**Hand-over after the customer visit**

The customer inspects power lines, bridges and masts with its own crews, and repairs its aircraft in its own workshop. It wants a waterproof folding hexacopter for inspection, about 120 a year.

**Flying**
- Carries 8 kg in all, camera head included.
- Hovers 50 minutes without payload and 25 minutes with 8 kg.
- Weighs no more than 16.4 kg with battery and camera head.
- With one drive dead and 8 kg aboard, it still comes down under control.
- Takes landings at 0.5 m/s with full payload, also with drift or on one side first, without damage.

**Seeing**
- Steady zoom and thermal pictures, from 25° above the horizon to straight down, and 140° to either side.
- Crews change the camera head by hand on site.

**Fitting in**
- Their other sensors clamp onto two parallel 12 mm round rails, 140 mm between axes. The clamps are up to 26 mm across, and the rails must take 80 N.
- Payloads run on 12 V and Ethernet. Their chargers suit 44.4 V lithium packs.
- Folded, with propellers on, it stands in a van bay 1.2 m by 1.2 m and 0.7 m high. One person folds it without tools.

**Weather and safety**
- IP54, -20 to 55 °C.
- The battery is changed by hand.
- Someone standing beside the aircraft can cut its power without opening anything.

**Repair**
- A broken blade, drive or arm is replaced in their workshop with ordinary hand tools.

**Our side**
We have the usual light-aircraft shop: machining, sheet metal, welding, plastics forming, moulding and printing, and electronics assembly. Casting, forging, composites, coating, motors and batteries come from regular suppliers.

# The design

## What 8 kg and 50 minutes ask of the rotors

I estimate 17.4 kg without the camera head and 25.4 kg with 8 kg of payload. At full load each rotor lifts 25.4 × 9.81 / 6 = 41.5 N.

If one drive dies, the opposite one must idle to keep the aircraft level, so four rotors carry 249 / 4 = 62 N each. I size arms and drives for 80 N per rotor, which leaves thrust for steering.

A 762 mm propeller has 0.456 m² of disc. With 60% efficiency from battery to air, hover takes about 1.44 kW empty and 2.5 kW loaded. A 44.4 V, 30 Ah pack holds 1,332 Wh; 90% of that lasts 50 and 28 minutes.

## Where the arms fold, and other choices

| Choice | Taken | Rejected | Why it loses |
|---|---|---|---|
| Propeller | 762 mm | 660 mm | Hover power rises to 1.66 kW, and 50 minutes become 43 |
| Fold direction | Down | Up | The pod's nose would stand above 900 mm; the bay has 700 |
| Fold place | 440 mm from centre | 250 mm | The outer part would be 605 mm long under a pin 505 mm high, and hit the ground |
| Fold lock | Threaded collar | Toggle latch | A latch pulls on one side and leaves the joint's rim to be sealed separately |
| Main plates | Aluminium | Carbon | Carbon is about 40% lighter, but cannot take clinched nuts and studs |

The rotors stand 800 mm from the centre and from their neighbours, which leaves 38 mm between tips. Folded, the noses hang 90 mm above the ground and the aircraft stands on its skids.

## Arms that stay straight and dry

The arms are carbon tube, 40 mm outside and 38 inside. At the root clamp's outer face 80 N makes 80 × 0.678 = 54 N m. With a section modulus of 1,165 mm³ that is 47 MPa.

Each root clamp has two rings 44 mm apart between the decks. The outer ring carries 80 × 725 / 44 = 1,320 N. A key at the root, cross pins at the fold and a rivet at the pod fix each rotor's angle, so no clamp has to do it by friction.

At the fold the moment is 80 × 0.36 = 29 N m. It presses the upper butt faces together and pulls with about 900 N at the hinge pin, 32 mm below the joint's top edge. The collar draws the fittings together on an M48 × 1.5 thread, and a sprung ball in twelve notches keeps it from turning. Its last turns also slide it over a 42 × 1.5 O-ring.

Two disc springs give 1.3 N m of friction. That steadies a hanging arm but does not hold a level one, which needs about 3.5 N m, so the user supports the arm while unlocking it. If it is let go it can pinch fingers, so stronger springs must hold it; the room for them in the fork has to be worked out.

## Drives and camera axes

| Axis | Needs | Has |
|---|---|---|
| Rotor, hover at 25.4 kg | about 1.4 N m | 2.0 N m rated |
| Rotor, one drive out | about 2.1 N m | 2.0 rated, 2.7 peak |
| Pan, roll, tilt | 1.4 kg × 9.81 × 1 mm = 0.014 N m if balanced to 1 mm | 0.25 rated, 0.5 peak |

The outrunners drive directly. Two sealed 6901 bearings stand in one bore, 19 mm apart between centres, and a screw at the shaft's foot takes the thrust. A pin at each camera axis stops it just past its range, before the leads wind up.

## A frame that spares the skin

The formed hull keeps water out. Its only main load is the battery's rearward pull, which reaches it through the hatch's screws. Leg forces go through bolted sockets into four posts between the tray and the lower deck. Spacers in the hull take the screws' clamping force.

The tray is 3 mm thick because payload and battery hang on it. The lower deck is 2 mm, for the legs' moment. For a 0.5 m/s landing I estimate at most 224 MPa in the tray and 213 in the deck, against a yield of 276. This is still to be tested.

## Pieces at 120 aircraft a year

| Family | Material | Process | What it asks of the shape |
|---|---|---|---|
| Hull | ASA, 1.5 mm wall | Vacuum forming | 3° draft; frames bonded in |
| Canopy, hatch, mast, radome, camera and gimbal housings | PA12 | Powder printing, lacquered | Inserts or tapping screws for threads |
| Tray, lower deck | 6061-T6 | Laser | Flat, with clinched hardware |
| Upper deck, bridge, damper plate | 5052-H32, 1.5 mm | Laser | Flat |
| Pods, clamps, leg fittings, gimbal limbs | 6061-T6 | Milling | Pockets open to the cutter |
| Fold fittings, collars, carriers, payload coupling | 6061-T6 | Turning, then milling or drilling | Round bodies |
| Shafts, pivot sleeves, camera counterweight | Stainless 316 | Turning | Round |
| Gaskets | Closed-cell foam | Laser | Flat rings, squeezed 30% to hard stops |
| Light lenses | PC | Injection moulding | 0.5° draft |
| Wire plugs | Silicone | Moulding | A tight hole for each wire |

Tubes, blades, motors, controllers, cameras, battery, connectors and radio are bought.

## Wires through a joint that folds

Full-load hover draws 2,500 / 44.4 = 56 A, and the power board is laid out for 95 A, and 150 A for seconds. Each arm carries two power wires and a signal pair. The fold has a way of 26 × 14 mm, so the motor plug passes through. Folding draws 25 mm of wire, which lies as slack in the inner tube.

The payloads have their own 12 V supply of 8 A, and two sealed connectors that also carry Ethernet. The camera head plugs in at the floor and draws 5.2 A at most; a sensor on the rails plugs in at the side wall, where a screw cap closes the unused connector. The two outputs are limited to 5.5 and 2.5 A, so a faulty sensor cannot take the head's supply. The radio has a switched Ethernet port for each.

## Building it and taking it apart

1. Bond frames and spacers into the hull; fit tray, posts, rails and legs.
2. Fit lower deck, power board, root clamps and upper deck, with the root screws loose.
3. Push the finished arms in onto their keys, tighten the root screws and plug the motors in.
4. Fit avionics and canopy, then camera head, battery and propellers.

To change an arm, the canopy and the controller's bridge come off, the root screws are loosened, and the arm's power and signal plugs are pulled. A pod's wires unplug at the motor controller behind its cover; then four pinch screws are loosened and a rivet is drilled out. Blades turn on screwed pivots.

## Check against the brief

| Target | Verdict |
|---|---|
| 8 kg payload | To be tested; at peak torque, for seconds, 80 N per rotor gives 480 N against 249 N of weight |
| 50 min empty, 25 min loaded | To be tested; estimates are 50, with no margin, and 28 |
| 16.4 kg with camera head | **Missed**: about 18.8 kg; aluminium plates and milled pods are among the causes. 2.4 kg must go. Hover then takes (15.0 / 17.4)^1.5 = 80% of the power, so the 5.7 kg battery can give at most a fifth, 1.1 kg, and only if a hover test confirms it; at least 1.3 kg must come from pods and fittings, and where exactly has to be worked out |
| One drive dead | To be tested; slightly above rated torque, so it is for landing only. With the opposite rotor idling, the other four cannot steer tilt and heading separately, so the flight controller must give up the heading; that control mode has to be worked out |
| Landing at 0.5 m/s | To be tested with 8 kg, also with drift and on one side first. At 1 m/s with 8 kg on the socket I expect a slight set in the tray |
| Zoom and thermal, steady | To be tested |
| Camera angles | Met for travel: 30° up, 110° down, 160° each way. To the side and rear, the fixed legs and skids stand in part of the picture; at 25° up, the front propellers do. Will the customer accept that, or should we study retracting legs, which add weight? The propellers would stay in view even from a lower camera, as the bay's height leaves only 700 - 621 = 79 mm for it |
| Camera head changed by hand | Met: three thumb screws and one plug |
| Rails | Met: 12 mm, 140 apart, 1 mm between a 26 mm clamp and the belly; 80 N at mid-span of one rail gives 46 MPa, against several hundred that roll-wrapped carbon tube bears |
| 12 V, Ethernet, 44.4 V pack | Met for the camera head and one sensor together. With a single connector, a sensor on the rails would have no supply while the head is plugged in; the second gives it 2.5 A, or 30 W, and 5.2 + 2.5 = 7.7 A stays within the supply's 8 A |
| Folded size | Met: about 1.05 m across and 621 mm high. Whether the blade pivots' friction holds the blades up is to be tested |
| Folding by one person, no tools | Met, with a hand under each arm |
| IP54 | To be tested |
| -20 to 55 °C | To be tested; the battery bay is sealed and has no cooling, so a loaded flight at 55 °C is the worst case. Lithium cells are commonly limited to about 60 °C, which leaves 5 °C for their own heat; how far they warm, and how the bay sheds it, must be worked out first |
| Battery by hand | Met: two knurled captive screws |
| Power cut from outside | Met with the rotors at rest: stop button on the tail. **Missed** with them turning, as the hand would have to pass just under the rear blades; they must first be stopped by radio. A hand-held radio stop that switches the battery off must be added; how to keep it from tripping in flight has to be worked out |
| Repair with hand tools | Met: blades singly, drives and arms as complete units, since their inner joints are bonded |

The model that follows does not yet have the hand-held stop, the stronger hinge springs and the lower weight. We will not release it until these are in, the customer has answered on the camera's view, the points left open above are worked out, and the tests named above are passed.

design.py (build123d, millimetres) builds the pieces and their assembly, and ends with product, the parts list, where each made piece names the folder of its shop programs. Its other words: bodies: what moves as one, the first standing still; joins: how the copies of a body hold; joints: a tree, each at 0 in the pose drawn; stops: copies that meet at the end of a range; followers: pushed along until they touch; cables: drawn only; order: each copy with the way it comes from, and how far; show: about six seconds of the product at work; carries: the load of its use; yearly: how many are made in a year; spec: the ratings, loads, sizes and flows of such a product; drives: what moves each axis; tools: tool points with their payload; balances: it walks, flies, swims or balances. Part 1 of 4:

FILE: design.py
"""Waterproof folding hexacopter for inspection. The nose points to -y, the side arms lie along x."""
import math
from functools import cache

from build123d import *


# Airframe
ARMS, ARM_Z, FOLD_R, ROTOR_R = 6, 514, 440, 800
PARKED = (90, 89, 98, 93, 83, 98)
TUBE_D, TUBE_BORE, ROOT_R = 40, 38, 71.5
TUBE_PLAY, LEAD_IN = 0.1, 0.5  # seats for ground carbon tube
PIN_PRESS = 0.02  # dowels and bushes in reamed holes
KEY_D, KEY_L, KEY_PLAY, CROSS_PIN_D = 3, 6, 0.05, 3  # a key at the root, two cross pins at the fold and a rivet at the pod clock each rotor

# Screws: ISO metric coarse pitch, clearance hole
PITCH = {3: 0.5, 4: 0.7, 5: 0.8}
CLEAR = {3: 3.4, 4: 4.5, 5: 5.5}
PINCH_SEAT = 8.5  # spot face for an M4 head
TAPPING_D, TAPPING_PILOT = 2.9, 2.3

# Gaskets of self-adhesive closed-cell EPDM foam; the covers close on hard stops at 30% squeeze
GASKET_T, GASKET_GAP, THIN_GASKET_T, THIN_GASKET_GAP, GASKET_PLAY = 3, 2.1, 2, 1.4, 0.2
CANOPY_STOP, HATCH_STOP, POD_STOP, LID_STOP = 6.4, 10, 5, 5.6

# Hull
WALL, BELLY_Z, RIM_Z = 1.5, 352, 552
DRAFT = 3  # of the walls, to leave the forming tool
LEAN = math.tan(math.radians(DRAFT))
BAY_X, BAY_FRONT, BAY_REAR, BAY_RADII, BAY_EDGE = 104, -137, 145, (38, 14), 4
BELT_Z, BELT_RISE, BELT_TAPER, BELT_CORNER = 486, 22, 0.72, 14
ARM_FACES, FACE_HALF = (139, 188, 188, 139, 170, 170), 31  # distance of the face that each arm leaves by
RIM_W, RIM_T, RIM_SKIRT, RIM_BOSS, RIM_HOLE, INSERT_DEPTH, FRAME_GLUE = 11, 2.5, 1.2, (9.6, 8), 4, 6, 0.1
ARM_PORT, ARM_BOOT = 45, (49, 1.5, 7)  # grommet: flange, its thickness, sleeve
WASHER_T, WASHER_GAP = 1, 0.8
FLOOR_SPACER, WALL_SPACER_D, SPACER_BORE = (7, 2, 12), 10, 4.2  # floor: diameter, length, flange. Bonded into the hull, so that no screw of the frame squeezes plastic
VENT_AT, SENSOR_AT, CONNECTORS_AT, ANTENNA_AT = (-46, 452), (-75, 430), [(91, -55), (91, 78)], (87, 131)  # in the wall a connector for a sensor on the rails; in the floor one for the camera head, one for the altimeter
PORT_D, ANTENNA_STUD, PORT_PLAY, CONNECTOR_ROOM = 12, 8, 0.5, 22
CONNECTOR_L, CONNECTOR_ENTRY, LEAD_PLUG_L = 10, 6, 16
DOOR_Y, DOOR_Z, DOOR, DOOR_FRAME, DOOR_SPIGOT, DOOR_FLARE = 153.5, 415.5, (152, 92), 11, 1.5, 1.5
HATCH_SIZE, HATCH_T, HATCH_SCREWS, HANDLE, HANDLE_BAR, HANDLE_FOOT = (184, 114), 2.5, (120, 70), (120, 38, 14), 8, (42, 30, 3)
LATCH_X, LATCH_BOSS, LATCH_INSERT, LATCH_GRIP, LATCH_RETAINER, LATCH_KNOB = 84.5, 12, 8, 7, (13, 8, 8), (18, 7)
BUTTON_Z, BUTTON_D, BUTTON_CAP, BUTTON_TRAVEL = 520, 16, 13, 2

# Canopy: rows of y, half width at the eaves, half width of the spine, height of the spine
CANOPY_Z = RIM_Z + GASKET_GAP
CANOPY_ROWS = [(-170, 108, 36, 6), (-115, 128, 48, 19), (-55, 142, 54, 32), (10, 146, 56, 36), (80, 140, 56, 33), (140, 130, 52, 24), (186, 118, 48, 7)]
EAVES, CROWN, SCREW_SEAT = 3, 3, 3
GILLS, GILL_FIRST, GILL_PITCH, GILL_X, GILL_SIZE, GILL_DEPTH = 5, -45, 33, 60, (36, 13), 5
INTAKE = [(70, -125), (106, -80), (62, -58)]  # the three-cornered hollow ahead of the gills, from its tip
MAST_AT, MAST_PAD, MAST_FOOT, MAST_SCREWS = (-102, -48, 574), 32, 7.5, 20
DISH_AT, DISH_D, DISH_RISE, DISH_RIM, RADOME_H = (-14, -10, 28), 70, 8, 3, 8
STEM_D, STEM_BORE, BRACE_D, BRACE_FOOT, BRACE_TOP = 15, 7, 6, (9, 8), (0, 3)

# Frame inside the hull
PLATE_T, LOWER_DECK_T, TRAY_T = 1.5, 2, 3  # the lower deck takes the legs' moment, and the tray carries the payload
TRAY_Z = BELLY_Z + FLOOR_SPACER[1]
CLAMP_W, CLAMP_H, CLAMP_T, CLAMP_SCREWS, CLAMP_RADII, CLAMP_RELIEF = 57, 23, 7, 48.5, (75, 119), (17, 18, 6)
CLAMP_SPAN, CLAMP_WEB, CLAMP_CORNER = CLAMP_RADII[1] - CLAMP_RADII[0], 2, 6.5
CLAMP_PLAY, CLAMP_SLIT = 0.05, 0.6  # the ring grips the tube before its slit shuts solid, so that the decks' screws come tight and the tube is not crushed
LOWER_DECK_Z, UPPER_DECK_Z = ARM_Z - CLAMP_H - LOWER_DECK_T, ARM_Z + CLAMP_H
POST_Z = TRAY_Z + TRAY_T
POST_T, POST_ENDS, POST_DEPTH, POST_L, POST_Y, POST_THREAD, POST_SIDE_THREAD = 8, (14, 11), 20, LOWER_DECK_Z - POST_Z, 22, 13, 10
POST_OUT, POST_XS, MOUNT_X = 102, (94, 97), 110  # outer face of the posts, their lower and upper screws, face of the leg sockets
STANDOFF_D, STANDOFF_THREAD, STANDOFF_AT = 8, 13, (92, 100)
DECK_R, DECK_HALF, DECK_WINDOW, DECK_WINDOW_R, DECK_OPENING = 126, 33, 36, 92, 120
BRIDGE_SEAT, BRIDGE_SPAN, BRIDGE_SCREWS = (48, 62), (26, 142), (14, 132)  # the flight controller's plate lifts off over the power board
CLINCH = {3: (4.2, 6.3, 1.5), 4: (5.4, 7.9, 2)}  # hole, body, height
BOARD_D, BOARD_T, BOARD_LIFT, BOARD_SCREW_R, BOARD_SCREW_ANGLES, OUTLET_R = 116, 2, 8, 51, (30, 150, 210, 330), 43
BOARD_Z = LOWER_DECK_Z + BOARD_LIFT
INLET_R, INLET_PITCH, FUSED_OUTLETS, SENSE_AT = 30, 14, [(x, 16) for x in (16.5, 5.5, -5.5, -16.5)], (22, -8)
XT60, XT60_NOSE, XT60_PINS, XT60_PLUG = (8, 15.6, 8.5), (6.4, 13.8, 7), (4.5, 7.2), (16, 9, 7)  # plug: height, and reach and height of its boot
PLUG_T, PLUG_OUTSIDE, PLUG_SPREAD, WIRE_GRIP, ROOT_PLUG_R = 5, TUBE_BORE + 1.5, 2, 0.85, 90  # each wire has a tight hole of its own
WIRES = [(4, -2.4, 1.5), (4, 2.4, 1.5), (2.5, 0, -2.6)]  # plus, minus and signal pair: diameter and place in the tube
SLACK_WAVES, SLACK_PITCH, SLACK_SWING = 6, 45, 12  # the fold draws 25 mm of wire from the inner tube

# Battery
BATTERY_VOLTS = 44.4
BATTERY, BATTERY_Z, BATTERY_LIP, BATTERY_KEY = (140, 265, 90), 370, (5, 3), (40, 6, 5)  # key: place, width and height of the rib on the sill
BATTERY_FRONT = DOOR_Y + GASKET_GAP - BATTERY[1]
GUIDE_Y, GUIDE_SCREW_X, GUIDE_PITCH, GUIDE_FOOT, GUIDE_RAMP, GUIDE_STOP, TRAY_REAR = 10, 83.5, 98, 4.5, (18, 3), 6, 120
SOCKET_SIZE, SOCKET_SCREWS, SOCKET_GAP, CONTACT = (44, 16, 34), 56, 1, (7, 11, 10, 14)  # contacts: diameter, length, and place on the pack

# Payload rails (12 mm, with room all round for standard rail clamps up to 26 across)
RAIL_D, RAIL_X, RAIL_L, RAIL_DROP, RAIL_GLUE = 12, 70, 230, 14, 0.1
HANGER_R, HANGER_T, HANGER_EAR, SLIT = 9, 10, 6, 2
RAIL_Z = BELLY_Z - RAIL_DROP

# Landing gear
LEG_LEAN, LEG_D, LEG_BORE, LEG_L = 25, 30, 28, 460
SKID_X, SKID_Y, SKID_D, SKID_BORE, SKID_L = 348, 12, 22, 20, 600
SLEEVE_D, SLEEVE_BORE, SLEEVE_L, SKID_CAP_T, SKID_CAP_EDGE, SKID_CAP_PLUG = 42, 21, 180, 10, 9, 14
SKID_Z, SKID_CAP_HOLLOW = SLEEVE_D / 2, (16, 16)
SKID_GLUE = 0.15  # play for the bonds of tee and caps
BARREL_R, LUG_OUT, LUG_HALF, PINCH_R = 17.5, 26, 6, 20.5
TEE_H, TEE_SEAT, TEE_R, TEE_SHOULDER, TEE_ENDS, TEE_PINCH = 52, 16, 13.5, 14, (-34, 26), (43, 20)
MOUNT_Z, MOUNT_PLATE, MOUNT_SCREWS_Z, LEG_GRIP, MOUNT_PINCH = 420, (4, 54, 52), 20, 50, (8, 24)

# Arm fold: x = 0 at the faces that butt
COLLAR_D, COLLAR_HALF, COLLAR_BORE, COLLAR_LIP = 51, 25, 46, (TUBE_D + 1, 3)
LOCK_D, LOCK_PITCH, LOCK_FROM, LOCK_RELIEF, LOCK_TURNS = 48, 1.5, 16, (48.2, 3), 28
LOCK_ALLOWANCE = 0.2  # off the tongue's thread, as both threads are hard anodised; they run in silicone grease
FORK_BACK, TONGUE_BACK = COLLAR_LIP[1] - COLLAR_HALF, COLLAR_HALF
FOLD_BARREL, SPIGOT_D, SPIGOT_L, FOLD_BORE, FOLD_RECESS, FOLD_WEB, WIRE_WAY = 45.88, TUBE_BORE - 0.2, 32, 35.5, 39.5, 10, (26, 14)  # the barrel keeps 0.06 of play once hard anodised; the way passes an XT60 plug
PIN_D, PIN_L, PIN_Z, KNUCKLE, KNUCKLE_ROOM, KNUCKLE_CORNER, TONGUE_W, BUSH_D = 6, 36, -9, 6, (8, 7), 5, 15, 8
DISC_SPRING, DISC_GAP = (12.5, 6.2, 0.7), 0.8  # 1.0 free: each presses with 550 N, and their 1.3 N m of friction keep a folded arm where it is put
LOCK_SEAL, LOCK_SEAL_X, LOCK_SEAL_GROOVE = (42, 1.5), -18.5, (42.6, 2)  # greased O-ring, squeezed 20%; it sits on a step of the fork, so that the collar's thread and notches pass clear of it
SEAL_BORE, SEAL_BORE_END, SEAL_RAMP, SEAL_ROUND, SEAL_STEP_X = 45, -16, 15, 2, -14  # the collar's last turns draw the ring up a ramp of 15 degrees with a rounded edge (ISO 3601-2)
SEAL_LAND, LOCK_MOUTH, LOCK_MOUTH_ANGLE = SEAL_BORE - (COLLAR_BORE - FOLD_BARREL), 48.6, 30  # the mouth's chamfer starts the thread, and presses the catch's ball in
NOTCHES, NOTCH, NOTCH_DEPTH, FLUTE, FLUTE_DEPTH = 12, (12, 4), 0.8, (10, 35), 0.7  # notches inside the collar and flutes outside: cutter, length
CATCH_X, CATCH, CATCH_BALL, CATCH_Z, CATCH_STROKE = -6, (5, 6), 4, 22.7, 1  # a sprung ball meets the notches in the collar's last turn

# Motor pod: origin where the rotor axis crosses the tube's axis, x outward
POD_R, POD_TOP, POD_BOTTOM, POD_WALL, POD_CEILING, NOSE_CEILING = 45, 12, -19, 2, 9, 3
NOSE_X, NOSE_HALF, NOSE_SLOPE, POD_BLEND, POCKET_CORNER = 55, 26, 9, 6.5, 5.5
NECK_FROM, NECK_TO, NECK_R, WING_Y, WING_HALF, TUBE_STOP = -120, -46, 21.5, 29, 5, -70
NECK_HOLLOW, NECK_WAY = TUBE_BORE, 18
PINCH_XS, PINCH_Y, SAW_D, SAW_X = (-114, -102), 25, 100, -134
RIVET_X, RIVET_D, RIVET_L, RIVET_HOLE, RIVET_HEAD, RIVET_TAIL = -108, 3.2, 8, 3.3, (6.5, 1.1), 4  # this length grips 2 to 3.5
FINS, FIN_FIRST, FIN_PITCH, FIN_GAP, FIN_ROOT = 7, -85, 5.8, 4, 21.7
COVER_SCREW_R, COVER_SCREW_ANGLES, COVER_BOSS, COVER_THREAD = 40, (62, 112, 248, 298), 4.5, 8
COVER_T, COVER_EDGE, POD_GASKET_W = 2, 1, 3.5
COVER_GROOVES, COVER_GROOVE, COVER_GROOVE_PITCH = 8, (64, 4, 1), 6
COVER_Z = POD_BOTTOM - THIN_GASKET_GAP
ESC_SIZE, ESC_SCREWS = (62, 58, 11), 55
LENS_W, LENS_H, LENS_T, LENS_LEGS, LENS_DRAFT = 42, 13, 2.5, 7, 0.5
LIGHT_SIZE, LIGHT_T, LIGHT_WIRES_Y, LIGHT_WIRES_PITCH = (LENS_W - 1, LENS_H - 1), 1.6, -2.5, 3.6
PHASE_AT, PHASE_D, PHASE_WIRE, PHASE_R = (-33, 0), 10, 2.5, 2.4

MOTOR_SEAT_Z, MOTOR_SCREW_R = 11, 21
CARRIER_FLANGE, CARRIER_STEP, CARRIER_TOP, BEARING_LIP = (50, 5), 34.5, 38, 21
BEARING_BORE, BEARING_D, BEARING_W, BEARING_SPAN = 12, 24, 6, 19  # 6901, sealed, stainless, with C3 play
STATOR_D, STATOR_BORE, STATOR_Z, STATOR_H, SLOTS, POLES = 81, 31, 21, 10, 36, 42
CAN_D, CAN_BORE, CAN_Z, BELL_Z = 89, 87, 13.5, 43
BELL_D, BELL_LIP, BELL_SPIGOT, BELL_CEILING, BELL_BOSS, BELL_CONE, BELL_TOP = 90, 3, 3, 46, 36, 48, 52
SHAFT_SEAT, SHAFT_HEAD, SHAFT_THREAD, BELL_PILOT = 14, (17, 2), 13, (18, 5)  # the pilot centres the hub plate
SHAFT_PRESS, INNER_RING_PRESS, OUTER_RING_PRESS = 0.04, 0.006, 0.015  # bearing seats k5 and N6
RING_CLAMP, BEARING_PRELOAD, SHAFT_SHORT = 0.03, 0.02, 0.5  # by so much the carrier's pocket, the inner spacer and the shaft fall short of the rings
INNER_SPACER, SHAFT_HOLLOW = (15, 12.1, 20), (9, 26)
PILOT_TOP = BELL_TOP + BELL_PILOT[1]
SHAFT_FOOT, SHAFT_SHOULDER = MOTOR_SEAT_Z + SHAFT_SHORT, MOTOR_SEAT_Z + BEARING_SPAN + BEARING_W

# Propeller. Blade rows: distance from the pivot, chord, leading edge y and z, pitch angle, thickness, edge thickness
PROP_D, PIVOT_R, HUB_SQUARE, HUB_WAIST = 762, 29, 18, 14
HUB_T, HUB_CAP_T, HUB_SLEEVE_D, PIVOT_D, HUB_SLEEVE_BORE, ROOT_W, ROOT_T = 7, 3, 7, 8, 4.3, 22, 10
THRUST_T, WAVE_GAP = 0.8, 0.7  # a wave washer presses the thrust washers on the blade's root
HUB_SLEEVE_L = ROOT_T + 2 * THRUST_T + WAVE_GAP
BLADE_Z = BELL_TOP + HUB_T + THRUST_T + ROOT_T / 2
BLADE_FOLD = round(math.degrees(math.atan2(HUB_SQUARE / 2, HUB_SQUARE / 2 - PIVOT_R) - math.asin((ROOT_W + HUB_SLEEVE_D) / 2 / math.hypot(HUB_SQUARE / 2, HUB_SQUARE / 2 - PIVOT_R))), 1)  # against a sleeve
BLADE_ROWS = [(18, 22, 11, 0, 0, 10, 9.9), (44, 38, 13, 2, 17, 7.5, 2.5), (79, 60, 16, 4, 22, 6, 1), (130, 62, 17, 4, 15.5, 5, 0.8),
              (210, 55, 17, 3.5, 10.5, 4, 0.8), (285, 42, 14, 3, 8, 3, 0.7), (PROP_D / 2 - PIVOT_R, 22, 6, 2, 6.5, 1.6, 0.6)]

# Gimbal
GIMBAL_Y, TILT_Z, TILT_DOWN = -85, 124, 24
MOUNT_D, MOUNT_H, MOUNT_BORE, MOUNT_TOP, MOUNT_SCREW_R = 83, 30, 73, 4.5, 30
LOCK_Z, LOCK_ANGLES, LOCK_SCREW_L = 329, (90, 225, 315), 8
LOCK_SINK, LOCK_DRAW, MOUNT_KEY, MOUNT_FLARE, MOUNT_RECESS = (6, 2), 0.3, (4, 8), 2.5, (80, 10)
PLUG_D, PLUG_Z, PLUG_WALL, PLUG_BAND, PLUG_FLOOR, PLUG_SCREW_R, PLUG_ENTRY = 75, 296, 1.5, 3.5, 3.5, 30, 14
DAMPER_PLATE, DAMPER_SQUARE, DAMPER_D, DAMPER_H = 128, 74, 27, 32
LID_T, TURRET_D, TURRET_H, TURRET_WALL = 3, 72, 25, 1.5
LID_Z = PLUG_Z - PLATE_T - DAMPER_H - LID_T
BOX, BOX_H, BOX_CORNER, BOX_SCREWS, GIMBAL_BOARD, GIMBAL_BOARD_SCREWS = 112, 25, 8, 101, 50, 44
BOX_Z = LID_Z - THIN_GASKET_GAP - BOX_H
FEED_AT, FEED_D, FEED_CABLE, FEED_BEND = (46, 0), 8, 5, 19  # the lead loops round the pan motor's well to the controller's front edge
DRIVE_D, DRIVE_H, DRIVE_BORE, STATOR_SCREW_R, ROTOR_SCREW_R = 46, 22, 8, 15, 11
LEAD_WELL = 14  # for the stators' leads
LIMB_W, LIMB_T, LIMB_WAY, WAY_CUTTER, ROTOR_SEAT = 18, 11, (7.5, 4), 40, 6
STATOR_PAD, PAN_PAD, ROLL_PAD = (30, 34), (24, 26), (32, 52)
STOP_PIN, STOP_R, STOP_LUG, STOP_SPARE = (4, 32), 25.5, 6, 4  # a pin at each gimbal motor meets its lugs so many degrees past the range
PAN_RANGE, ROLL_RANGE, TILT_RANGE, PAN_WELL = (-160, 160), (-40, 40), (-30, 110), (60, 7)
ROLL_Y, TILT_X, TILT_AHEAD, CAMERA_SHIFT = 64, 55, 8, -12  # faces of the two rotors, and the camera's place, which balances it on both level axes
CAMERA_X, CAMERA_FRONT, CAMERA_REAR, CAMERA_HALF, CAMERA_RADII, CAMERA_EDGE = 51, -37, 46, 35, (16, 30), 10
CAMERA_WALL, CAMERA_SPLIT, CAMERA_BACK, CAMERA_CAP_D, CAMERA_WEIGHT = 2, 16, 36, 28, (36, 10)
SINK_X, SINK_BASE, SINK_FLANGE, SINK_GROOVES, SINK_GROOVE = -3, (78, 36), (3, 2), 8, 8  # flange: overlap, thickness
BARRELS = [(22, 0, 50, -74), (-28, -9, 40, -80)]  # zoom and thermal: x, z, diameter, front
CAMERA_SCREWS = [(-38, 25), (38, 25), (-4, -27), (38, -25)]
MODULE_Y, MODULE_SCREWS, ZOOM_CASE, THERMAL_CASE = 31, 20, (41, 40, 55), (30, 28, 40)

MIN, MAX = Align.MIN, Align.MAX
UP, DOWN = (Align.CENTER, Align.CENTER, MIN), (Align.CENTER, Align.CENTER, MAX)
CUT = Mode.SUBTRACT


def polar(r, angle):
    return r * math.cos(math.radians(angle)), r * math.sin(math.radians(angle))


def corners(x, y):
    return [(x, y), (-x, y), (-x, -y), (x, -y)]


def diagonal(r):
    return [polar(r, 45 + 90 * k) for k in range(4)]


def turned(x, y, angle):
    return tuple(Vector(x, y).rotate(Axis.Z, angle))[:2]


def outline(points, plane=Plane.XY, radius=0):
    """A closed sketch through points, with round corners if radius is given."""
    with BuildSketch() as sketch:
        with BuildLine():
            Polyline(*points, close=True)
        make_face()
        if radius:
            fillet(sketch.vertices(), radius)
    return plane * sketch.sketch


def tapped(d, depth):
    """A blind thread under each active location, with the drilled room below it."""
    Cylinder(d / 2, depth, align=DOWN, mode=CUT)
    Cylinder((d - PITCH[d]) / 2, depth + 3 * PITCH[d], align=DOWN, mode=CUT)


def tube_seat(d, depth, play=TUBE_PLAY):
    """A bore with a lead-in for a tube, under each active location."""
    r = (d + play) / 2
    Cylinder(r, depth, align=DOWN, mode=CUT)
    Cone(r, r + LEAD_IN, LEAD_IN, align=DOWN, mode=CUT)


def ring(d, bore, height):
    with BuildPart() as part:
        Cylinder(d / 2, height, align=UP)
        Hole(bore / 2)
    return part.part


def cheeked(radius, out, half, sides):
    """A circle drawn out by tangents to a flat lug at each of the angles in sides."""
    touch = polar(radius, math.degrees(math.atan2(half, out) + math.acos(radius / math.hypot(out, half))))
    lug = outline([(0, 0), (touch[0], -touch[1]), (out, -half), (out, half), touch])
    with BuildSketch() as sketch:
        Circle(radius)
        for side in sides:
            add(lug.rotate(Axis.Z, side))
    return sketch.sketch


# Fuselage

ARM_ANGLES = [360 / ARMS * k for k in range(ARMS)]
POST_FEET, POST_HEADS, STANDOFFS = corners(POST_XS[0], POST_Y), corners(POST_XS[1], POST_Y), corners(*STANDOFF_AT)
ROOT_SCREWS = [turned(r, side * CLAMP_SCREWS / 2, a) for a in ARM_ANGLES for r in CLAMP_RADII for side in (1, -1)]
BOARD_SCREWS = [polar(BOARD_SCREW_R, a) for a in BOARD_SCREW_ANGLES]
BRIDGE_HOLES = corners(BRIDGE_SCREWS[0] / 2, BRIDGE_SCREWS[1] / 2)
MOUNT_SCREWS = [(x, GIMBAL_Y + y) for x, y in diagonal(MOUNT_SCREW_R)]
GUIDE_SCREWS = [(side * GUIDE_SCREW_X, GUIDE_Y + k * GUIDE_PITCH) for side in (1, -1) for k in (-1, 0, 1)]
SOCKET_Y = BATTERY_FRONT - SOCKET_GAP - SOCKET_SIZE[1] / 2
SOCKET_HOLES = [(side * SOCKET_SCREWS / 2, SOCKET_Y) for side in (1, -1)]
LEG_SCREWS = corners(POST_Y, MOUNT_SCREWS_Z)
HATCH_HOLES, LATCHES = corners(HATCH_SCREWS[0] / 2, HATCH_SCREWS[1] / 2), [(side * LATCH_X, 0) for side in (1, -1)]
DOOR_FACE = Plane((0, DOOR_Y, DOOR_Z), (-1, 0, 0), (0, 1, 0))
VENT_FACE, SENSOR_FACE = (Plane((BAY_X + (z - BELLY_Z) * LEAN, y, z), (0, 1, 0), (1, 0, -LEAN)) for y, z in (VENT_AT, SENSOR_AT))
PORT_FACES = [Plane((*polar(face - (RIM_Z - ARM_Z) * LEAN, a), ARM_Z), (*polar(1, a + 90), 0), (*polar(1, a), -LEAN)) for a, face in zip(ARM_ANGLES, ARM_FACES)]
WALL_SPACERS = [Rot(Z=a) * Location((MOUNT_X, y, MOUNT_Z + z), (0, 90, 0)) for a in (0, 180) for y, z in LEG_SCREWS]
FLOOR_SPACERS = POST_FEET + STANDOFFS + MOUNT_SCREWS
BELT = [Vector(turned(r, side * FACE_HALF, a)) for a, r in zip(ARM_ANGLES, ARM_FACES) for side in (-1, 1)]
BUTTON_FACE = Plane((0, BELT[3].Y - (RIM_Z - BUTTON_Z) * LEAN, BUTTON_Z), (-1, 0, 0), (0, 1, -LEAN))
RIM_SHARES = [{7: 0.75, 11: 0.25}.get(k, 0.5) for k in range(len(BELT))]  # a screw in each side; those of the front flanks stand clear of the dish
RIM_SCREWS = [tuple(a + (b - a) * share + (b - a).normalized().rotate(Axis.Z, 90) * RIM_W / 2)[:2] for a, b, share in zip(BELT, BELT[1:] + BELT[:1], RIM_SHARES)]


def belt_plan(inset=0):
    """The fuselage's outline at the arms."""
    plan = outline(BELT, radius=BELT_CORNER)
    with BuildSketch() as sketch:
        add(plan)
        if inset:
            offset(amount=-inset)
    return sketch.sketch


def hull_body(inset, top=RIM_Z):
    """The battery bay and the belt above it, both widening upward: the skin, or the room inside it."""
    low = BELT_Z + 0.6 * inset
    belt, bay_inset = belt_plan(inset + (RIM_Z - low) * LEAN), inset * (1 - LEAN)
    with BuildPart() as part:
        with BuildSketch(Plane.XY.offset(BELLY_Z + inset)) as bay:
            with Locations((0, (BAY_FRONT + BAY_REAR) / 2)):
                Rectangle(2 * (BAY_X - bay_inset), BAY_REAR - BAY_FRONT - 2 * bay_inset)
            fillet(bay.vertices().group_by(Axis.Y)[0], BAY_RADII[0] - bay_inset)
            fillet(bay.vertices().group_by(Axis.Y)[-1], BAY_RADII[1] - bay_inset)
        extrude(amount=low - BELLY_Z - inset, taper=-DRAFT)
        fillet(part.edges().group_by(Axis.Z)[0], BAY_EDGE - inset)
        loft([Pos(Z=low - BELT_RISE) * belt.scale(BELT_TAPER, (0, 0, 0)), Pos(Z=low) * belt, Pos(Z=top) * belt_plan(inset + (RIM_Z - top) * LEAN)], ruled=True)
        fillet(part.edges().filter_by(lambda e: abs((e @ 0).Z - low) + abs((e @ 1).Z - low) < 0.01), BAY_EDGE - inset)
    return part.part


HULL_HOLES = [*((face.location, ARM_PORT) for face in PORT_FACES), *((place, WALL_SPACER_D + FRAME_GLUE) for place in WALL_SPACERS), (VENT_FACE.location, PORT_D + PORT_PLAY), (SENSOR_FACE.location, PORT_D + PORT_PLAY),
              (BUTTON_FACE.location, BUTTON_D + PORT_PLAY), *((Pos(*at, BELLY_Z) * Rot(X=180), d) for spots, d in
                                                              ((FLOOR_SPACERS, FLOOR_SPACER[0] + FRAME_GLUE), (CONNECTORS_AT, PORT_D + PORT_PLAY), ([ANTENNA_AT], ANTENNA_STUD + PORT_PLAY)) for at in spots)]


def door_plan(play):
    """The door frame's spigot with its two bosses, or with play the opening for it."""
    with BuildSketch() as sketch:
        RectangleRounded(*(size + 2 * (DOOR_SPIGOT + play) for size in DOOR), 2 + DOOR_SPIGOT + play)
        SlotCenterToCenter(2 * LATCH_X, LATCH_BOSS + 2 * play)
    return DOOR_FACE * sketch.sketch


def make_hull():
    skin, room, door = hull_body(0), hull_body(WALL), door_plan(2 * FRAME_GLUE)
    with BuildPart() as part:
        add(skin)
        add(room, mode=CUT)
        extrude(door, DOOR_FRAME, (0, -1, 0), mode=CUT)
        for place, d in HULL_HOLES:
            with Locations(place):
                Cylinder(d / 2, 12, mode=CUT)
    return part.part


def make_rim_frame():  # the seat of the canopy's gasket; z = 0 is its top
    deep, edge = RIM_BOSS[1], WALL + FRAME_GLUE
    outside, inside = ([Pos(Z=-z) * belt_plan(inset + z * LEAN) for z in (top, deep)] for top, inset in ((0, edge), (RIM_T, edge + RIM_SKIRT)))
    mouth, plug = belt_plan(RIM_W), loft(outside, ruled=True)
    with BuildPart() as part:
        add(plug)
        loft(inside, ruled=True, mode=CUT)
        extrude(mouth, deep, (0, 0, -1), mode=CUT)
        with Locations(RIM_SCREWS):
            Cylinder(RIM_BOSS[0] / 2, deep, align=DOWN)
            Cylinder(4 / 2, INSERT_DEPTH, align=DOWN, mode=CUT)  # M3 heat-set inserts
        add(plug, mode=Mode.INTERSECT)
    return part.part


def make_door_frame():  # the seat of the hatch, bonded over the tail's opening
    key_x, key_w, key_h = BATTERY_KEY
    sill, spigot = DOOR_Z - DOOR[1] / 2, door_plan(0)
    rib = outline([(DOOR_Y - DOOR_FRAME, sill - DOOR_SPIGOT), (DOOR_Y, sill - DOOR_SPIGOT), (DOOR_Y, BATTERY_Z + key_h), (DOOR_Y - DOOR_FRAME, BATTERY_Z + key_h)], Plane.YZ.offset(key_x))
    with BuildPart() as part:
        with BuildSketch(DOOR_FACE):
            RectangleRounded(*HATCH_SIZE, 8)
        extrude(amount=-DOOR_FRAME)
        split(bisect_by=Plane((0, BAY_REAR + FRAME_GLUE, BELLY_Z), z_dir=(0, 1, -LEAN)))
        extrude(spigot, DOOR_FRAME, (0, -1, 0))
        with Locations(DOOR_FACE), Locations(LATCHES):
            Cylinder(6 / 2, LATCH_INSERT + 1.5, align=DOWN, mode=CUT)  # M5 heat-set inserts
        with BuildSketch(DOOR_FACE):
            RectangleRounded(*DOOR, 2)
        extrude(amount=-DOOR_FRAME, mode=CUT)
        with BuildSketch(DOOR_FACE.offset(-DOOR_FLARE)):
            RectangleRounded(*DOOR, 2)
        extrude(amount=DOOR_FLARE, taper=-45, mode=CUT)
        extrude(rib, key_w / 2, both=True)  # lifts a pack that is the wrong way round against the lintel
    return part.part


def canopy_body(drop):
    """A crowned spine between two sloping flanks, lofted from nose to tail."""
    sections = []
    for y, eaves, spine, height in CANOPY_ROWS:
        with BuildSketch(Plane.XZ.offset(-y)) as section:
            with BuildLine():
                Polyline((-spine, height - drop), (-eaves, EAVES - drop), (-eaves, -10), (eaves, -10), (eaves, EAVES - drop), (spine, height - drop))
                ThreePointArc((spine, height - drop), (0, height + CROWN - drop), (-spine, height - drop))
            make_face()
        sections.append(section.sketch)
    with BuildPart() as part:
        loft(sections)
    return part.part


def gills(skin, grow):
    """Blind scoops along both flanks, deepest at the spine, and the hollow ahead of them."""
    def height(x, y):
        return max(p.Z for p, _ in skin.find_intersection_points(Axis((x, y, 0), (0, 0, 1))))
    length, width = GILL_SIZE
    floor = Wire.make_polygon([(x, y, height(x, y) - depth - grow) for (x, y), depth in zip(INTAKE, (-1, 2, GILL_DEPTH))])
    floor = Face(floor.offset_2d(grow) if grow else floor)
    with BuildPart() as part:
        for y in (GILL_FIRST + k * GILL_PITCH for k in range(GILLS)):
            top, tip = height(GILL_X, y), height(GILL_X + length, y)
            wedge = [(GILL_X - grow, top - GILL_DEPTH - grow), (GILL_X + length + grow, tip + 0.5 - grow), (GILL_X + length + grow, top + 5), (GILL_X - grow, top + 5)]
            extrude(outline(wedge, Plane.XZ.offset(-y)), width / 2 + grow, both=True)
        extrude(floor, 20, (0, 0, 1))
        mirror(about=Plane.YZ)
    return part.part


MAST_HOLES = [turned(side * MAST_SCREWS / 2, 0, -45) for side in (1, -1)]
MAST_PAD_H, MAST_PAD_T = 13, 3.5


def make_canopy():
    skin, plan, mouth = canopy_body(0), belt_plan(), belt_plan(RIM_W)
    scoops, backing, ceiling = gills(skin, 0), gills(skin, 2), canopy_body(WALL)
    pad = (*MAST_AT[:2], MAST_AT[2] - CANOPY_Z)
    with BuildPart() as room:
        extrude(Pos(Z=-1) * mouth, 60, (0, 0, 1))
        add(ceiling, mode=Mode.INTERSECT)
        add(backing, mode=CUT)
    with BuildPart() as part:
        extrude(plan, 60, (0, 0, 1))
        add(skin, mode=Mode.INTERSECT)
        add(room.part, mode=CUT)
        add(scoops, mode=CUT)
        with Locations(pad):
            Cylinder(MAST_PAD / 2, MAST_PAD_H, align=DOWN)
            Cylinder(MAST_PAD / 2, MAST_PAD_H, align=UP, mode=CUT)
            Hole(STEM_BORE / 2)
            with Locations(MAST_HOLES):
                Hole(CLEAR[3] / 2)
                with Locations((0, 0, -MAST_PAD_T)):
                    Cylinder(3.3, pad[2], align=DOWN, mode=CUT)
        with Locations([(x, y, SCREW_SEAT) for x, y in RIM_SCREWS]):
            Cylinder(CANOPY_STOP / 2, SCREW_SEAT + GASKET_GAP, align=DOWN)
            Hole(RIM_HOLE / 2)
            Cylinder(3.6, 30, align=UP, mode=CUT)
    return part.part


def make_canopy_gasket():
    plan, mouth = belt_plan(), belt_plan(RIM_W)
    with BuildPart() as part:
        with BuildSketch():
            add(plan)
            add(mouth, mode=CUT)
            with Locations(RIM_SCREWS):
                Circle((CANOPY_STOP + GASKET_PLAY) / 2, mode=CUT)
        extrude(amount=GASKET_T)
    return part.part


def make_battery_hatch():  # stays on the pack as its end plate and handle
    span, reach, width = HANDLE
    with BuildPart() as part:
        with BuildSketch():
            RectangleRounded(*HATCH_SIZE, 8)
        extrude(amount=HATCH_T)
        chamfer(part.edges().group_by(Axis.Z)[-1], 1)
        with BuildSketch(Plane.XY.offset(HATCH_T)):
            with GridLocations(HATCH_SIZE[0] - HANDLE_FOOT[0] - 2, 0, 2, 1):
                RectangleRounded(*HANDLE_FOOT[:2], 5)
        extrude(amount=HANDLE_FOOT[2])
        with BuildSketch(Plane.XZ):
            RectangleRounded(span, 2 * reach, 2 * HANDLE_BAR)
            RectangleRounded(span - 2 * HANDLE_BAR, 2 * (reach - HANDLE_BAR), HANDLE_BAR, mode=CUT)
            Rectangle(span, reach, align=(Align.CENTER, MAX), mode=CUT)
        extrude(amount=width / 2, both=True)
        fillet(part.edges().filter_by(lambda e: abs(abs(e.center().Y) - width / 2) < 0.01 and e.center().Z > HATCH_T + HANDLE_FOOT[2] + 1), 2.5)
        with Locations(LATCHES):
            Cylinder(HATCH_STOP / 2, GASKET_GAP, align=DOWN)
            Hole(CLEAR[5] / 2)
            Cylinder(LATCH_RETAINER[2] / 2, HATCH_T + HANDLE_FOOT[2], align=UP, mode=CUT)
        with Locations(HATCH_HOLES):
            Hole(CLEAR[4] / 2)
    return part.part


def make_hatch_gasket():
    with BuildPart() as part:
        with BuildSketch():
            RectangleRounded(*HATCH_SIZE, 8)
            RectangleRounded(*DOOR, 2, mode=CUT)
            with PolarLocations(HATCH_SIZE[0] / 2, 2):  # notches, open to the outside
                SlotCenterToCenter(HATCH_SIZE[0] - 2 * LATCH_X, HATCH_STOP + GASKET_PLAY, mode=CUT)
        extrude(amount=GASKET_T)
    return part.part


def rod(start, end, d):
    with BuildPart() as part:
        with BuildSketch(Plane.XY.offset(start[2])) as low:
            with Locations(start[:2]):
                Circle(d / 2)
        with BuildSketch(Plane.XY.offset(end[2])) as high:
            with Locations(end[:2]):
                Circle(d / 2)
        loft()
    return part.part


DISH_FLOOR = DISH_RISE - 2


def make_antenna_mast():
    r, z = DISH_D / 2, DISH_AT[2]
    dish = outline([(0, 0), (STEM_D, 0), (r - 6, DISH_FLOOR - 2), (r, DISH_RISE), (r, DISH_RISE + DISH_RIM), (r - 2, DISH_RISE + DISH_RIM), (r - 2, DISH_RISE), (r - 7, DISH_FLOOR), (0, DISH_FLOOR)], Plane.XZ)
    foot, head = (0, 0, 0), (*DISH_AT[:2], z + 1)
    stem, way = rod(foot, head, STEM_D), rod(foot, (*DISH_AT[:2], z + DISH_FLOOR), STEM_BORE)
    brace = rod((*BRACE_FOOT, 1), (*BRACE_TOP, z + DISH_FLOOR - 1), BRACE_D)
    with BuildPart() as part:
        revolve(Pos(DISH_AT) * dish, Axis(DISH_AT, (0, 0, 1)))
        Cone(MAST_PAD / 2, MAST_PAD / 2 - 2, MAST_FOOT, align=UP)
        add([stem, brace])
        add(way, mode=CUT)
        with Locations(MAST_HOLES):
            Cylinder(TAPPING_PILOT / 2, MAST_FOOT - 0.9, align=UP, mode=CUT)
    return part.part


def make_radome():
    r = DISH_D / 2
    section = outline([(r, 0), (r - 3, RADOME_H - 3), (r - 10, RADOME_H), (0, RADOME_H), (0, RADOME_H - 1.5), (r - 10.3, RADOME_H - 1.5), (r - 4, RADOME_H - 4.2), (r - 4, -2), (r - 2.2, -2), (r - 2.2, 0)], Plane.XZ)
    with BuildPart() as part:
        revolve(section, Axis.Z)
    return part.part


def make_tray():
    half, front, rear = BAY_X - BAY_EDGE, SOCKET_Y - 10, TRAY_REAR
    plan = outline([(half, rear), (-half, rear), (-half, front + 22), (22 - half, front), (half - 22, front), (half, front + 22)], radius=6)
    with BuildPart() as part:
        with BuildSketch():
            add(plan)
            with Locations((0, 32)):
                RectangleRounded(140, 150, 12, mode=CUT)
            with Locations((0, GIMBAL_Y)):
                Circle(MOUNT_SCREW_R - 12, mode=CUT)
            with Locations(FLOOR_SPACERS):
                Circle(CLEAR[4] / 2, mode=CUT)
            for x, y in CONNECTORS_AT:
                with Locations((half, y)):
                    SlotCenterToCenter(2 * (half - x), CONNECTOR_ROOM, mode=CUT)
            with Locations(GUIDE_SCREWS + SOCKET_HOLES):
                Circle(3 / 2, mode=CUT)  # M3 clinch studs
        extrude(amount=TRAY_T)
    return part.part


def make_lower_deck():
    half = [(DECK_R, DECK_HALF), (STANDOFF_AT[0] + 9, STANDOFF_AT[1] + 8), (40, DECK_R + 1)]
    side = [(x, -y) for x, y in half[::-1]] + half
    plan = outline(side + [(-x, -y) for x, y in side], radius=6)
    with BuildPart() as part:
        with BuildSketch():
            add(plan)
            Circle(BOARD_SCREW_R - 8, mode=CUT)
            with PolarLocations(DECK_WINDOW_R, ARMS, 30):
                Circle(DECK_WINDOW / 2 - 3, mode=CUT)
            with PolarLocations(sum(CLAMP_RADII) / 2, ARMS):
                RectangleRounded(24, 30, 6, mode=CUT)
            with Locations(ROOT_SCREWS):
                Circle(CLINCH[4][0] / 2, mode=CUT)
            with Locations(BOARD_SCREWS):
                Circle(CLINCH[3][0] / 2, mode=CUT)
            with Locations(POST_HEADS + STANDOFFS):
                Circle(CLEAR[4] / 2, mode=CUT)
        extrude(amount=LOWER_DECK_T)
    return part.part


def make_upper_deck():
    plan = outline([turned(DECK_R, side * DECK_HALF, a) for a in ARM_ANGLES for side in (-1, 1)], radius=6)
    with BuildPart() as part:
        with BuildSketch():
            add(plan)
            with PolarLocations(DECK_WINDOW_R + 2, ARMS, 30):
                Circle(DECK_WINDOW / 2 - 2, mode=CUT)
            Circle(DECK_OPENING / 2, mode=CUT)
            with Locations(ROOT_SCREWS):
                Circle(CLEAR[4] / 2, mode=CUT)
            with Locations(BRIDGE_HOLES):
                Circle(CLINCH[3][0] / 2, mode=CUT)
        extrude(amount=PLATE_T)
    return part.part


def make_controller_bridge():
    with BuildPart() as part:
        with BuildSketch() as plan:
            Rectangle(*BRIDGE_SEAT)
            Rectangle(*BRIDGE_SPAN)
            fillet(plan.vertices(), 4)
            with Locations(BRIDGE_HOLES):
                Circle(CLEAR[3] / 2, mode=CUT)
        extrude(amount=PLATE_T)
    return part.part


POST_HOLES_Z = [MOUNT_Z + side * MOUNT_SCREWS_Z - POST_Z for side in (1, -1)]


def make_leg_post():  # lies flat, with its outer face on x = 0 and its foot on y = 0; deepest where the leg's moment comes in
    high, low = POST_HOLES_Z
    plan = outline([(0, 0), (0, POST_L), (-POST_ENDS[1], POST_L), (-POST_DEPTH, high + 4), (-POST_DEPTH, low - 4), (-POST_ENDS[0], 0)][::-1])
    with BuildPart() as part:
        extrude(plan, POST_T / 2, both=True)
        with Locations(Location((POST_XS[0] - POST_OUT, 0, 0), (90, 0, 0)), Location((POST_XS[1] - POST_OUT, POST_L, 0), (-90, 0, 0))):
            tapped(4, POST_THREAD)
        with Locations([Location((0, y, 0), (0, 90, 0)) for y in POST_HOLES_Z]):
            tapped(4, POST_SIDE_THREAD)
    return part.part


def make_standoff():
    with BuildPart() as part:
        Cylinder(STANDOFF_D / 2, POST_L, align=UP)
        with Locations(Pos(Z=POST_L), Rot(X=180)):
            tapped(4, STANDOFF_THREAD)
    return part.part


def make_root_clamp():  # two slit rings, tied by webs that pass the arm's moment to the decks; the tube's axis is z, the decks lie in y
    end = (CLAMP_SPAN + CLAMP_T) / 2
    with BuildPart() as part:
        with BuildSketch():
            Rectangle(CLAMP_W, 2 * CLAMP_H)
            with Locations(corners(*CLAMP_RELIEF[:2])):
                Circle(CLAMP_RELIEF[2] / 2, mode=CUT)
        extrude(amount=end, both=True)
        with Locations((0, 0, end)):
            tube_seat(TUBE_D, 2 * end, CLAMP_PLAY)
        Box(CLAMP_W, CLAMP_SLIT, 2 * end, align=(MIN, Align.CENTER, Align.CENTER), mode=CUT)
        with BuildSketch(Plane.XZ):
            RectangleRounded(CLAMP_W - 2 * CLAMP_WEB, CLAMP_SPAN - CLAMP_T, CLAMP_CORNER)
        extrude(amount=CLAMP_H, both=True, mode=CUT)
        with Locations(Plane.XZ), Locations(corners(CLAMP_SCREWS / 2, CLAMP_SPAN / 2)):
            Hole(CLEAR[4] / 2)
        with Locations(Location((0, CLAMP_H, -CLAMP_SPAN / 2), (-90, 0, 0))):
            Hole((KEY_D - PIN_PRESS) / 2, KEY_L)
    return part.part


def make_wire_plug():
    # A knife cut from each hole to the rim lets it go round leads that have their plugs on; the cuts close, and aren't drawn
    with BuildPart() as part:
        with BuildSketch():
            Circle(PLUG_OUTSIDE / 2)
            for d, x, y in WIRES:
                with Locations((PLUG_SPREAD * x, PLUG_SPREAD * y)):
                    Circle(round(WIRE_GRIP * d, 1) / 2, mode=CUT)
        extrude(amount=PLUG_T)
        chamfer(part.faces().sort_by(Axis.Z)[-1].outer_wire().edges(), 1.2)  # lead-in
    return part.part


def battery_guide(side):
    """A grooved rail for the pack's lip, from a funnel at the door to a stop ahead of the pack."""
    edge, shelf, (ramp, fall) = BATTERY[0] / 2 + BATTERY_LIP[0] + 0.3, BATTERY_Z - POST_Z, GUIDE_RAMP
    roof, foot, stop, mouth = shelf + BATTERY_LIP[1] + 0.4, GUIDE_SCREW_X + 4, BATTERY_FRONT - 0.5, DOOR_Y - DOOR_FRAME - 0.5
    section = outline([(edge - 4, 0), (edge + 3, 0), (edge + 3, roof + fall + 1), (edge - 4.5, roof + fall + 1), (edge - 4.5, shelf), (edge - 9, shelf), (edge - 9, shelf - fall - 1), (edge - 4, shelf - fall - 4)],
                      Plane.XZ.offset(-mouth))
    groove = [outline([(0, shelf - wide), (edge + wide / 2, shelf - wide), (edge + wide / 2, roof + wide), (0, roof + wide)], Plane.XZ.offset(-y)) for y, wide in ((stop, 0), (mouth - ramp, 0), (mouth, fall))]
    with BuildPart() as part:
        extrude(section, mouth - stop + GUIDE_STOP, (0, -1, 0))
        with Locations([(edge, y) for x, y in GUIDE_SCREWS if x > 0]):
            Box(foot - edge, 14, GUIDE_FOOT, align=(MIN, Align.CENTER, MIN))
        loft(groove, ruled=True, mode=CUT)
        with Locations((edge - 9, stop, shelf)):
            Box(9, GUIDE_STOP, roof + fall + 1 - shelf, align=(MIN, MAX, MIN))
        with Locations(GUIDE_SCREWS):
            Hole(CLEAR[3] / 2)
        if side < 0:
            mirror(about=Plane.YZ, mode=Mode.REPLACE)
    return part.part


def make_battery_guide():
    return battery_guide(1)


def make_left_battery_guide():
    return battery_guide(-1)


HANGER_SCREW = STANDOFF_AT[0] - RAIL_X


def make_rail_hanger():  # the rail's axis is z, the belly lies at +y
    seat = RAIL_DROP - HANGER_EAR
    ear = outline([(0, 0), polar(HANGER_R, -45), (seat + HANGER_R * math.sqrt(2) - 7, seat - 7), (HANGER_SCREW - 8, seat), (HANGER_SCREW + 6, seat), (HANGER_SCREW + 6, RAIL_DROP), (RAIL_DROP - HANGER_R, RAIL_DROP), polar(HANGER_R, 135)])
    with BuildPart() as part:
        with BuildSketch() as plan:
            Circle(HANGER_R)
            add(ear)
            fillet(plan.vertices().sort_by_distance((HANGER_SCREW - 8, seat))[0], 3.2)
            Circle((RAIL_D + RAIL_GLUE) / 2, mode=CUT)
        extrude(amount=HANGER_T / 2, both=True)
        with Locations(Location((HANGER_SCREW, 0, 0), (90, 0, 0))):
            Hole(CLEAR[4] / 2)
    return part.part


OUTLET_PINS = [(0, side * XT60_PINS[1] / 2) for side in (1, -1)]


def make_power_board():
    with BuildPart() as part:
        Cylinder(BOARD_D / 2, BOARD_T, align=UP)
        with Locations(BOARD_SCREWS):
            Hole(3.2 / 2)
        with Locations([(side * INLET_PITCH / 2, -INLET_R) for side in (1, -1)]):
            Hole(4.4 / 2)  # battery leads
        with PolarLocations(OUTLET_R, ARMS), Locations(OUTLET_PINS):
            Hole(XT60_PINS[0] / 2)
    return part.part


# Landing gear: both fittings have the leg's axis as z

LEG_TOP = TEE_SEAT + LEG_L
MOUNT_FACE = Plane(Pos(Z=-LEG_TOP) * Rot(Y=LEG_LEAN) * Pos(MOUNT_X - SKID_X, 0, MOUNT_Z - SKID_Z))  # the hull's wall, seen from the leg's upper end
MOUNT_SAW = (63, (LUG_OUT + 14, -LEG_GRIP + 10))
MOUNT_WEB, MOUNT_RIM, MOUNT_ROOF = 3, 4, 3

def make_leg_socket():
    t, w, h = MOUNT_PLATE
    wall = MOUNT_FACE * Plane.XZ.location
    side, section = Plane(wall), cheeked(BARREL_R, LUG_OUT, LUG_HALF, [0])
    mouth = [side.to_local_coords(Vector(x, 0, -LEG_GRIP)) for x in (-BARREL_R, LUG_OUT)]
    crown, heel, toe = (side.to_local_coords(Vector(x, 0, z)) for x, z in ((LUG_OUT, MOUNT_ROOF), (-BARREL_R, MOUNT_ROOF), (-BARREL_R, MOUNT_RIM - LEG_GRIP)))
    profile = outline([(0, -h / 2), (t, -h / 2), *mouth, crown, (t, h / 2), (0, h / 2)], side)
    pocket = outline([(t, MOUNT_RIM - h / 2), toe, heel, (t, h / 2 - MOUNT_RIM - 1)], side, 5.5)
    with BuildPart() as part:
        with BuildSketch(Plane.XY.offset(-LEG_GRIP)):
            add(section)
            Rectangle(80, 2 * BARREL_R, align=(MAX, Align.CENTER))
        extrude(amount=100)
        extrude(profile, BARREL_R + 1, both=True, mode=Mode.INTERSECT)
        with Locations(MOUNT_FACE):
            Box(t, w, h, align=(MIN, Align.CENTER, Align.CENTER))
            with Locations([Location((t, y, z), (0, 90, 0)) for y, z in LEG_SCREWS]):
                Cylinder(CLEAR[4] / 2, t, align=DOWN, mode=CUT)
        for way in (1, -1):
            extrude(Pos(Y=way * MOUNT_WEB / 2) * pocket, BARREL_R, (0, way, 0), mode=CUT)
        with Locations(Location((0, 0, -LEG_GRIP), (180, 0, 0))):
            tube_seat(LEG_D, LEG_GRIP)
        with Locations([Location((PINCH_R, 0, z - LEG_GRIP), (90, 0, 0)) for z in MOUNT_PINCH]):
            pinch()
        with Locations(Location((MOUNT_SAW[1][0], 0, MOUNT_SAW[1][1]), (90, 0, 0))):
            Cylinder(MOUNT_SAW[0] / 2, SLIT, mode=CUT)
    return part.part


def pinch(seat=LUG_HALF):
    """M4 holes across a slit at each active location: spot face and clearance above, thread below."""
    Cylinder(4 / 2, 20, align=DOWN, mode=CUT)
    Cylinder(CLEAR[4] / 2, 20, align=UP, mode=CUT)
    with Locations((0, 0, seat)):
        Cylinder(PINCH_SEAT / 2, 20, align=UP, mode=CUT)


TEE_SAW = (80, (-46, 32))


def make_skid_tee():  # the skid runs along y
    section = cheeked(BARREL_R, LUG_OUT, LUG_HALF, [-90])
    touch = polar(TEE_R, math.degrees(math.atan2(TEE_SHOULDER, BARREL_R) - math.acos(TEE_R / math.hypot(BARREL_R, TEE_SHOULDER))))
    saddle = outline([touch, (BARREL_R, TEE_SHOULDER), (-BARREL_R, TEE_SHOULDER), (-touch[0], touch[1])], Plane.XZ)
    with BuildPart() as part:
        extrude(Pos(Z=TEE_SHOULDER) * section, TEE_H - TEE_SHOULDER, (0, 0, 1))
        extrude(Pos(Y=-LUG_OUT) * saddle, LUG_OUT + BARREL_R, (0, 1, 0))
        with Locations(Location((0, TEE_ENDS[0], 0), (-90, 0, 0))):
            Cylinder(TEE_R, TEE_ENDS[1] - TEE_ENDS[0], align=UP)
            Hole((SKID_D + SKID_GLUE) / 2)
        with Locations((0, 0, TEE_H)):
            tube_seat(LEG_D, TEE_H - TEE_SEAT)
        with Locations([Location((0, -PINCH_R, z), (0, 90, 0)) for z in TEE_PINCH]):
            pinch()
        with Locations(Location((0, *TEE_SAW[1]), (0, 90, 0))):
            Cylinder(TEE_SAW[0] / 2, SLIT, mode=CUT)
    return part.part


def make_skid_sleeve():
    return ring(SLEEVE_D, SLEEVE_BORE, SLEEVE_L)  # stretched over the tube


def make_skid_cap():
    with BuildPart() as part:
        Cylinder(SLEEVE_D / 2 - 0.5, SKID_CAP_T, align=UP)
        fillet(part.edges().group_by(Axis.Z)[-1], SKID_CAP_EDGE)
        Cylinder((SKID_BORE - SKID_GLUE) / 2, SKID_CAP_PLUG, align=DOWN)
        chamfer(part.edges().group_by(Axis.Z)[0], 1)
        with Locations(Location((0, 0, -SKID_CAP_PLUG), (180, 0, 0))):
            Hole(SKID_CAP_HOLLOW[0] / 2, SKID_CAP_HOLLOW[1])
    return part.part


# Arm fold

FOLD_FAR = COLLAR_D  # well outside the fittings
FORK_RECESS, TONGUE_RECESS = (FORK_BACK + 2, -FOLD_WEB - 3), (FOLD_WEB + 3, TONGUE_BACK - 2)
CROSS_PIN_XS = (FORK_BACK - SPIGOT_L / 2, TONGUE_BACK + SPIGOT_L / 2)


def knuckle_waste(way):
    """What is milled from a fitting's end; way points to the other fitting. It leaves the butt face, an eight-sided eye, and under that the mitre on which the folded arm stops."""
    k, side, far = KNUCKLE, KNUCKLE * math.tan(math.radians(22.5)), FOLD_FAR
    points = [(0, far), (0, k), (side, k), (k, side), (k, -side), (side, -k), (-k, -k), (-far, -far), (far, -far), (far, far)]
    plain = outline([(way * x, PIN_Z + z) for x, z in points])
    with BuildSketch() as sketch:
        add(plain)
        fillet(sketch.vertices().sort_by_distance((-way * k, PIN_Z - k))[0], KNUCKLE_CORNER + 0.2)
    return Plane.XZ * sketch.sketch


def fold_fitting(section, way, pin_d, cross_pin_x):
    waste = knuckle_waste(way)
    with BuildPart() as part:
        revolve(section, Axis.X)
        extrude(waste, COLLAR_D / 2, both=True, mode=CUT)
        with BuildSketch(Plane.YZ):
            with Locations((0, WIRE_WAY[1] / 2)):
                SlotOverall(*WIRE_WAY)
        extrude(amount=FOLD_WEB + 1, both=True, mode=CUT)
        for at, d in (((0, 0, PIN_Z), pin_d - PIN_PRESS), ((cross_pin_x, 0, 0), CROSS_PIN_D)):
            with Locations(Location(at, (90, 0, 0))):
                Hole(d / 2)
    return part.part


def make_hinge_fork():  # the collar's lip pulls on its shoulder
    r, spigot, bore, end, recess = FOLD_BARREL / 2, SPIGOT_D / 2, FOLD_BORE / 2, FORK_BACK - SPIGOT_L, FOLD_RECESS / 2
    seal, near, far = LOCK_SEAL_GROOVE[0] / 2, LOCK_SEAL_X - LOCK_SEAL_GROOVE[1] / 2, LOCK_SEAL_X + LOCK_SEAL_GROOVE[1] / 2
    land = SEAL_LAND / 2
    section = outline([(end, bore), (end, spigot - LEAD_IN), (end + LEAD_IN, spigot), (FORK_BACK, spigot), (FORK_BACK, land - LEAD_IN), (FORK_BACK + LEAD_IN, land),
                       (near, land), (near, seal), (far, seal), (far, land), (SEAL_STEP_X, land), (SEAL_STEP_X + r - land, r),
                       (KNUCKLE, r), (KNUCKLE, 0), (-FOLD_WEB, 0), (-FOLD_WEB, bore), (FORK_RECESS[1], bore), (FORK_RECESS[1], recess), (FORK_RECESS[0], recess), (FORK_RECESS[0], bore)])
    fitting = fold_fitting(section, 1, PIN_D, CROSS_PIN_XS[0])
    with BuildPart() as part:
        add(fitting)
        with Locations((-KNUCKLE_ROOM[0], 0, WIRE_WAY[1] / 2)):
            Box(FOLD_FAR, TONGUE_W + 2 * DISC_GAP, FOLD_FAR, align=(MIN, Align.CENTER, MAX), mode=CUT)
        with Locations((CATCH_X, 0, FOLD_BARREL / 2)):
            Hole((CATCH[0] - PIN_PRESS) / 2, (FOLD_BARREL - WIRE_WAY[1]) / 2)
    return part.part


def make_hinge_tongue():
    r, lock, spigot, bore, end, recess = FOLD_BARREL / 2, LOCK_D / 2, SPIGOT_D / 2, FOLD_BORE / 2, TONGUE_BACK + SPIGOT_L, FOLD_RECESS / 2
    section = outline([(end, bore), (end, spigot - LEAD_IN), (end - LEAD_IN, spigot), (TONGUE_BACK, spigot), (TONGUE_BACK, lock - 1), (TONGUE_BACK - 1, lock), (LOCK_FROM, lock), (LOCK_FROM - 1, r),
                       (-KNUCKLE, r), (-KNUCKLE, 0), (FOLD_WEB, 0), (FOLD_WEB, bore), (TONGUE_RECESS[0], bore), (TONGUE_RECESS[0], recess), (TONGUE_RECESS[1], recess), (TONGUE_RECESS[1], bore)])
    fitting = fold_fitting(section, -1, BUSH_D, CROSS_PIN_XS[1])
    with BuildPart() as part:
        add(fitting)
        with BuildSketch(Plane.XZ.offset(TONGUE_W / 2), Plane.XZ.offset(-TONGUE_W / 2 - FOLD_FAR)):  # room for the fork's ears
            with Locations((KNUCKLE_ROOM[0], PIN_Z + KNUCKLE_ROOM[1])):
                RectangleRounded(FOLD_FAR, FOLD_FAR, KNUCKLE_CORNER, align=(MAX, MAX))
        extrude(amount=FOLD_FAR, mode=CUT)
    return part.part


NOTCH_R, FLUTE_R = (COLLAR_BORE - NOTCH[0]) / 2 + NOTCH_DEPTH, (COLLAR_D + FLUTE[0]) / 2 - FLUTE_DEPTH
SEAL_RAMP_X = SEAL_BORE_END + (COLLAR_BORE - SEAL_BORE) / 2 / math.tan(math.radians(SEAL_RAMP))


def mouth_x(d):
    """Where the chamfer of the collar's mouth has narrowed to that diameter."""
    return COLLAR_HALF - (LOCK_MOUTH - d) / 2 / math.tan(math.radians(LOCK_MOUTH_ANGLE))


def make_lock_collar():  # a union nut: it sleeves both fittings, screws onto the tongue and draws the butt faces together
    end, r, bore, lock, lip, relief, run_out = COLLAR_HALF, COLLAR_D / 2, COLLAR_BORE / 2, LOCK_D / 2, COLLAR_LIP[0] / 2, LOCK_RELIEF[0] / 2, LOCK_FROM - LOCK_RELIEF[1]
    ramp_edge = (SEAL_BORE_END, SEAL_BORE / 2)
    plain = outline([(-end, lip), (-end, r - 1), (1 - end, r), (end - 0.4, r), (end, r - 0.4), (end, LOCK_MOUTH / 2), (mouth_x(LOCK_D), lock), (LOCK_FROM, lock), (LOCK_FROM, relief), (run_out, relief),
                     (run_out, bore + 0.2), (run_out - 1, bore), (SEAL_RAMP_X, bore), ramp_edge, (FORK_BACK, SEAL_BORE / 2), (FORK_BACK, lip)])
    with BuildPart() as part:
        with BuildSketch() as section:
            add(plain)
            fillet(section.vertices().sort_by_distance(ramp_edge)[0], SEAL_ROUND)
        revolve(axis=Axis.X)
        with Locations(Plane.YZ.offset(CATCH_X)), PolarLocations(NOTCH_R, NOTCHES):
            Cylinder(NOTCH[0] / 2, NOTCH[1], mode=CUT)
        with Locations(Plane.YZ.offset(-end)), PolarLocations(FLUTE_R, NOTCHES, 180 / NOTCHES):
            Cylinder(FLUTE[0] / 2, FLUTE[1], align=UP, mode=CUT)
    return part.part


# Motor pod

COVER_SCREWS = [polar(COVER_SCREW_R, a) for a in COVER_SCREW_ANGLES]
ESC_HOLES = [(0, side * ESC_SCREWS / 2) for side in (1, -1)]
PINCHES = [(x, side * PINCH_Y) for x in PINCH_XS for side in (1, -1)]
FIN_XS = [FIN_FIRST + k * FIN_PITCH for k in range(FINS)]


def drum(inset, nose=True):
    """The pod seen from above: the drum, its nose and the root of its neck."""
    with BuildSketch() as sketch:
        Circle(POD_R - inset)
        if nose:
            Rectangle(NOSE_X - inset, 2 * (NOSE_HALF - inset), align=(MIN, Align.CENTER))
        Rectangle(-NECK_TO - inset, 2 * (WING_Y - inset), align=(MAX, Align.CENTER))
    return sketch.sketch


def pod_plan():
    plain = drum(0)
    with BuildSketch() as sketch:
        add(plain)
        fillet(sketch.vertices().filter_by(lambda v: abs(math.hypot(v.X, v.Y) - POD_R) < 0.01), POD_BLEND)
        fillet(sketch.vertices().group_by(Axis.X)[-1], NOSE_HALF - LENS_W / 2)
    return sketch.sketch
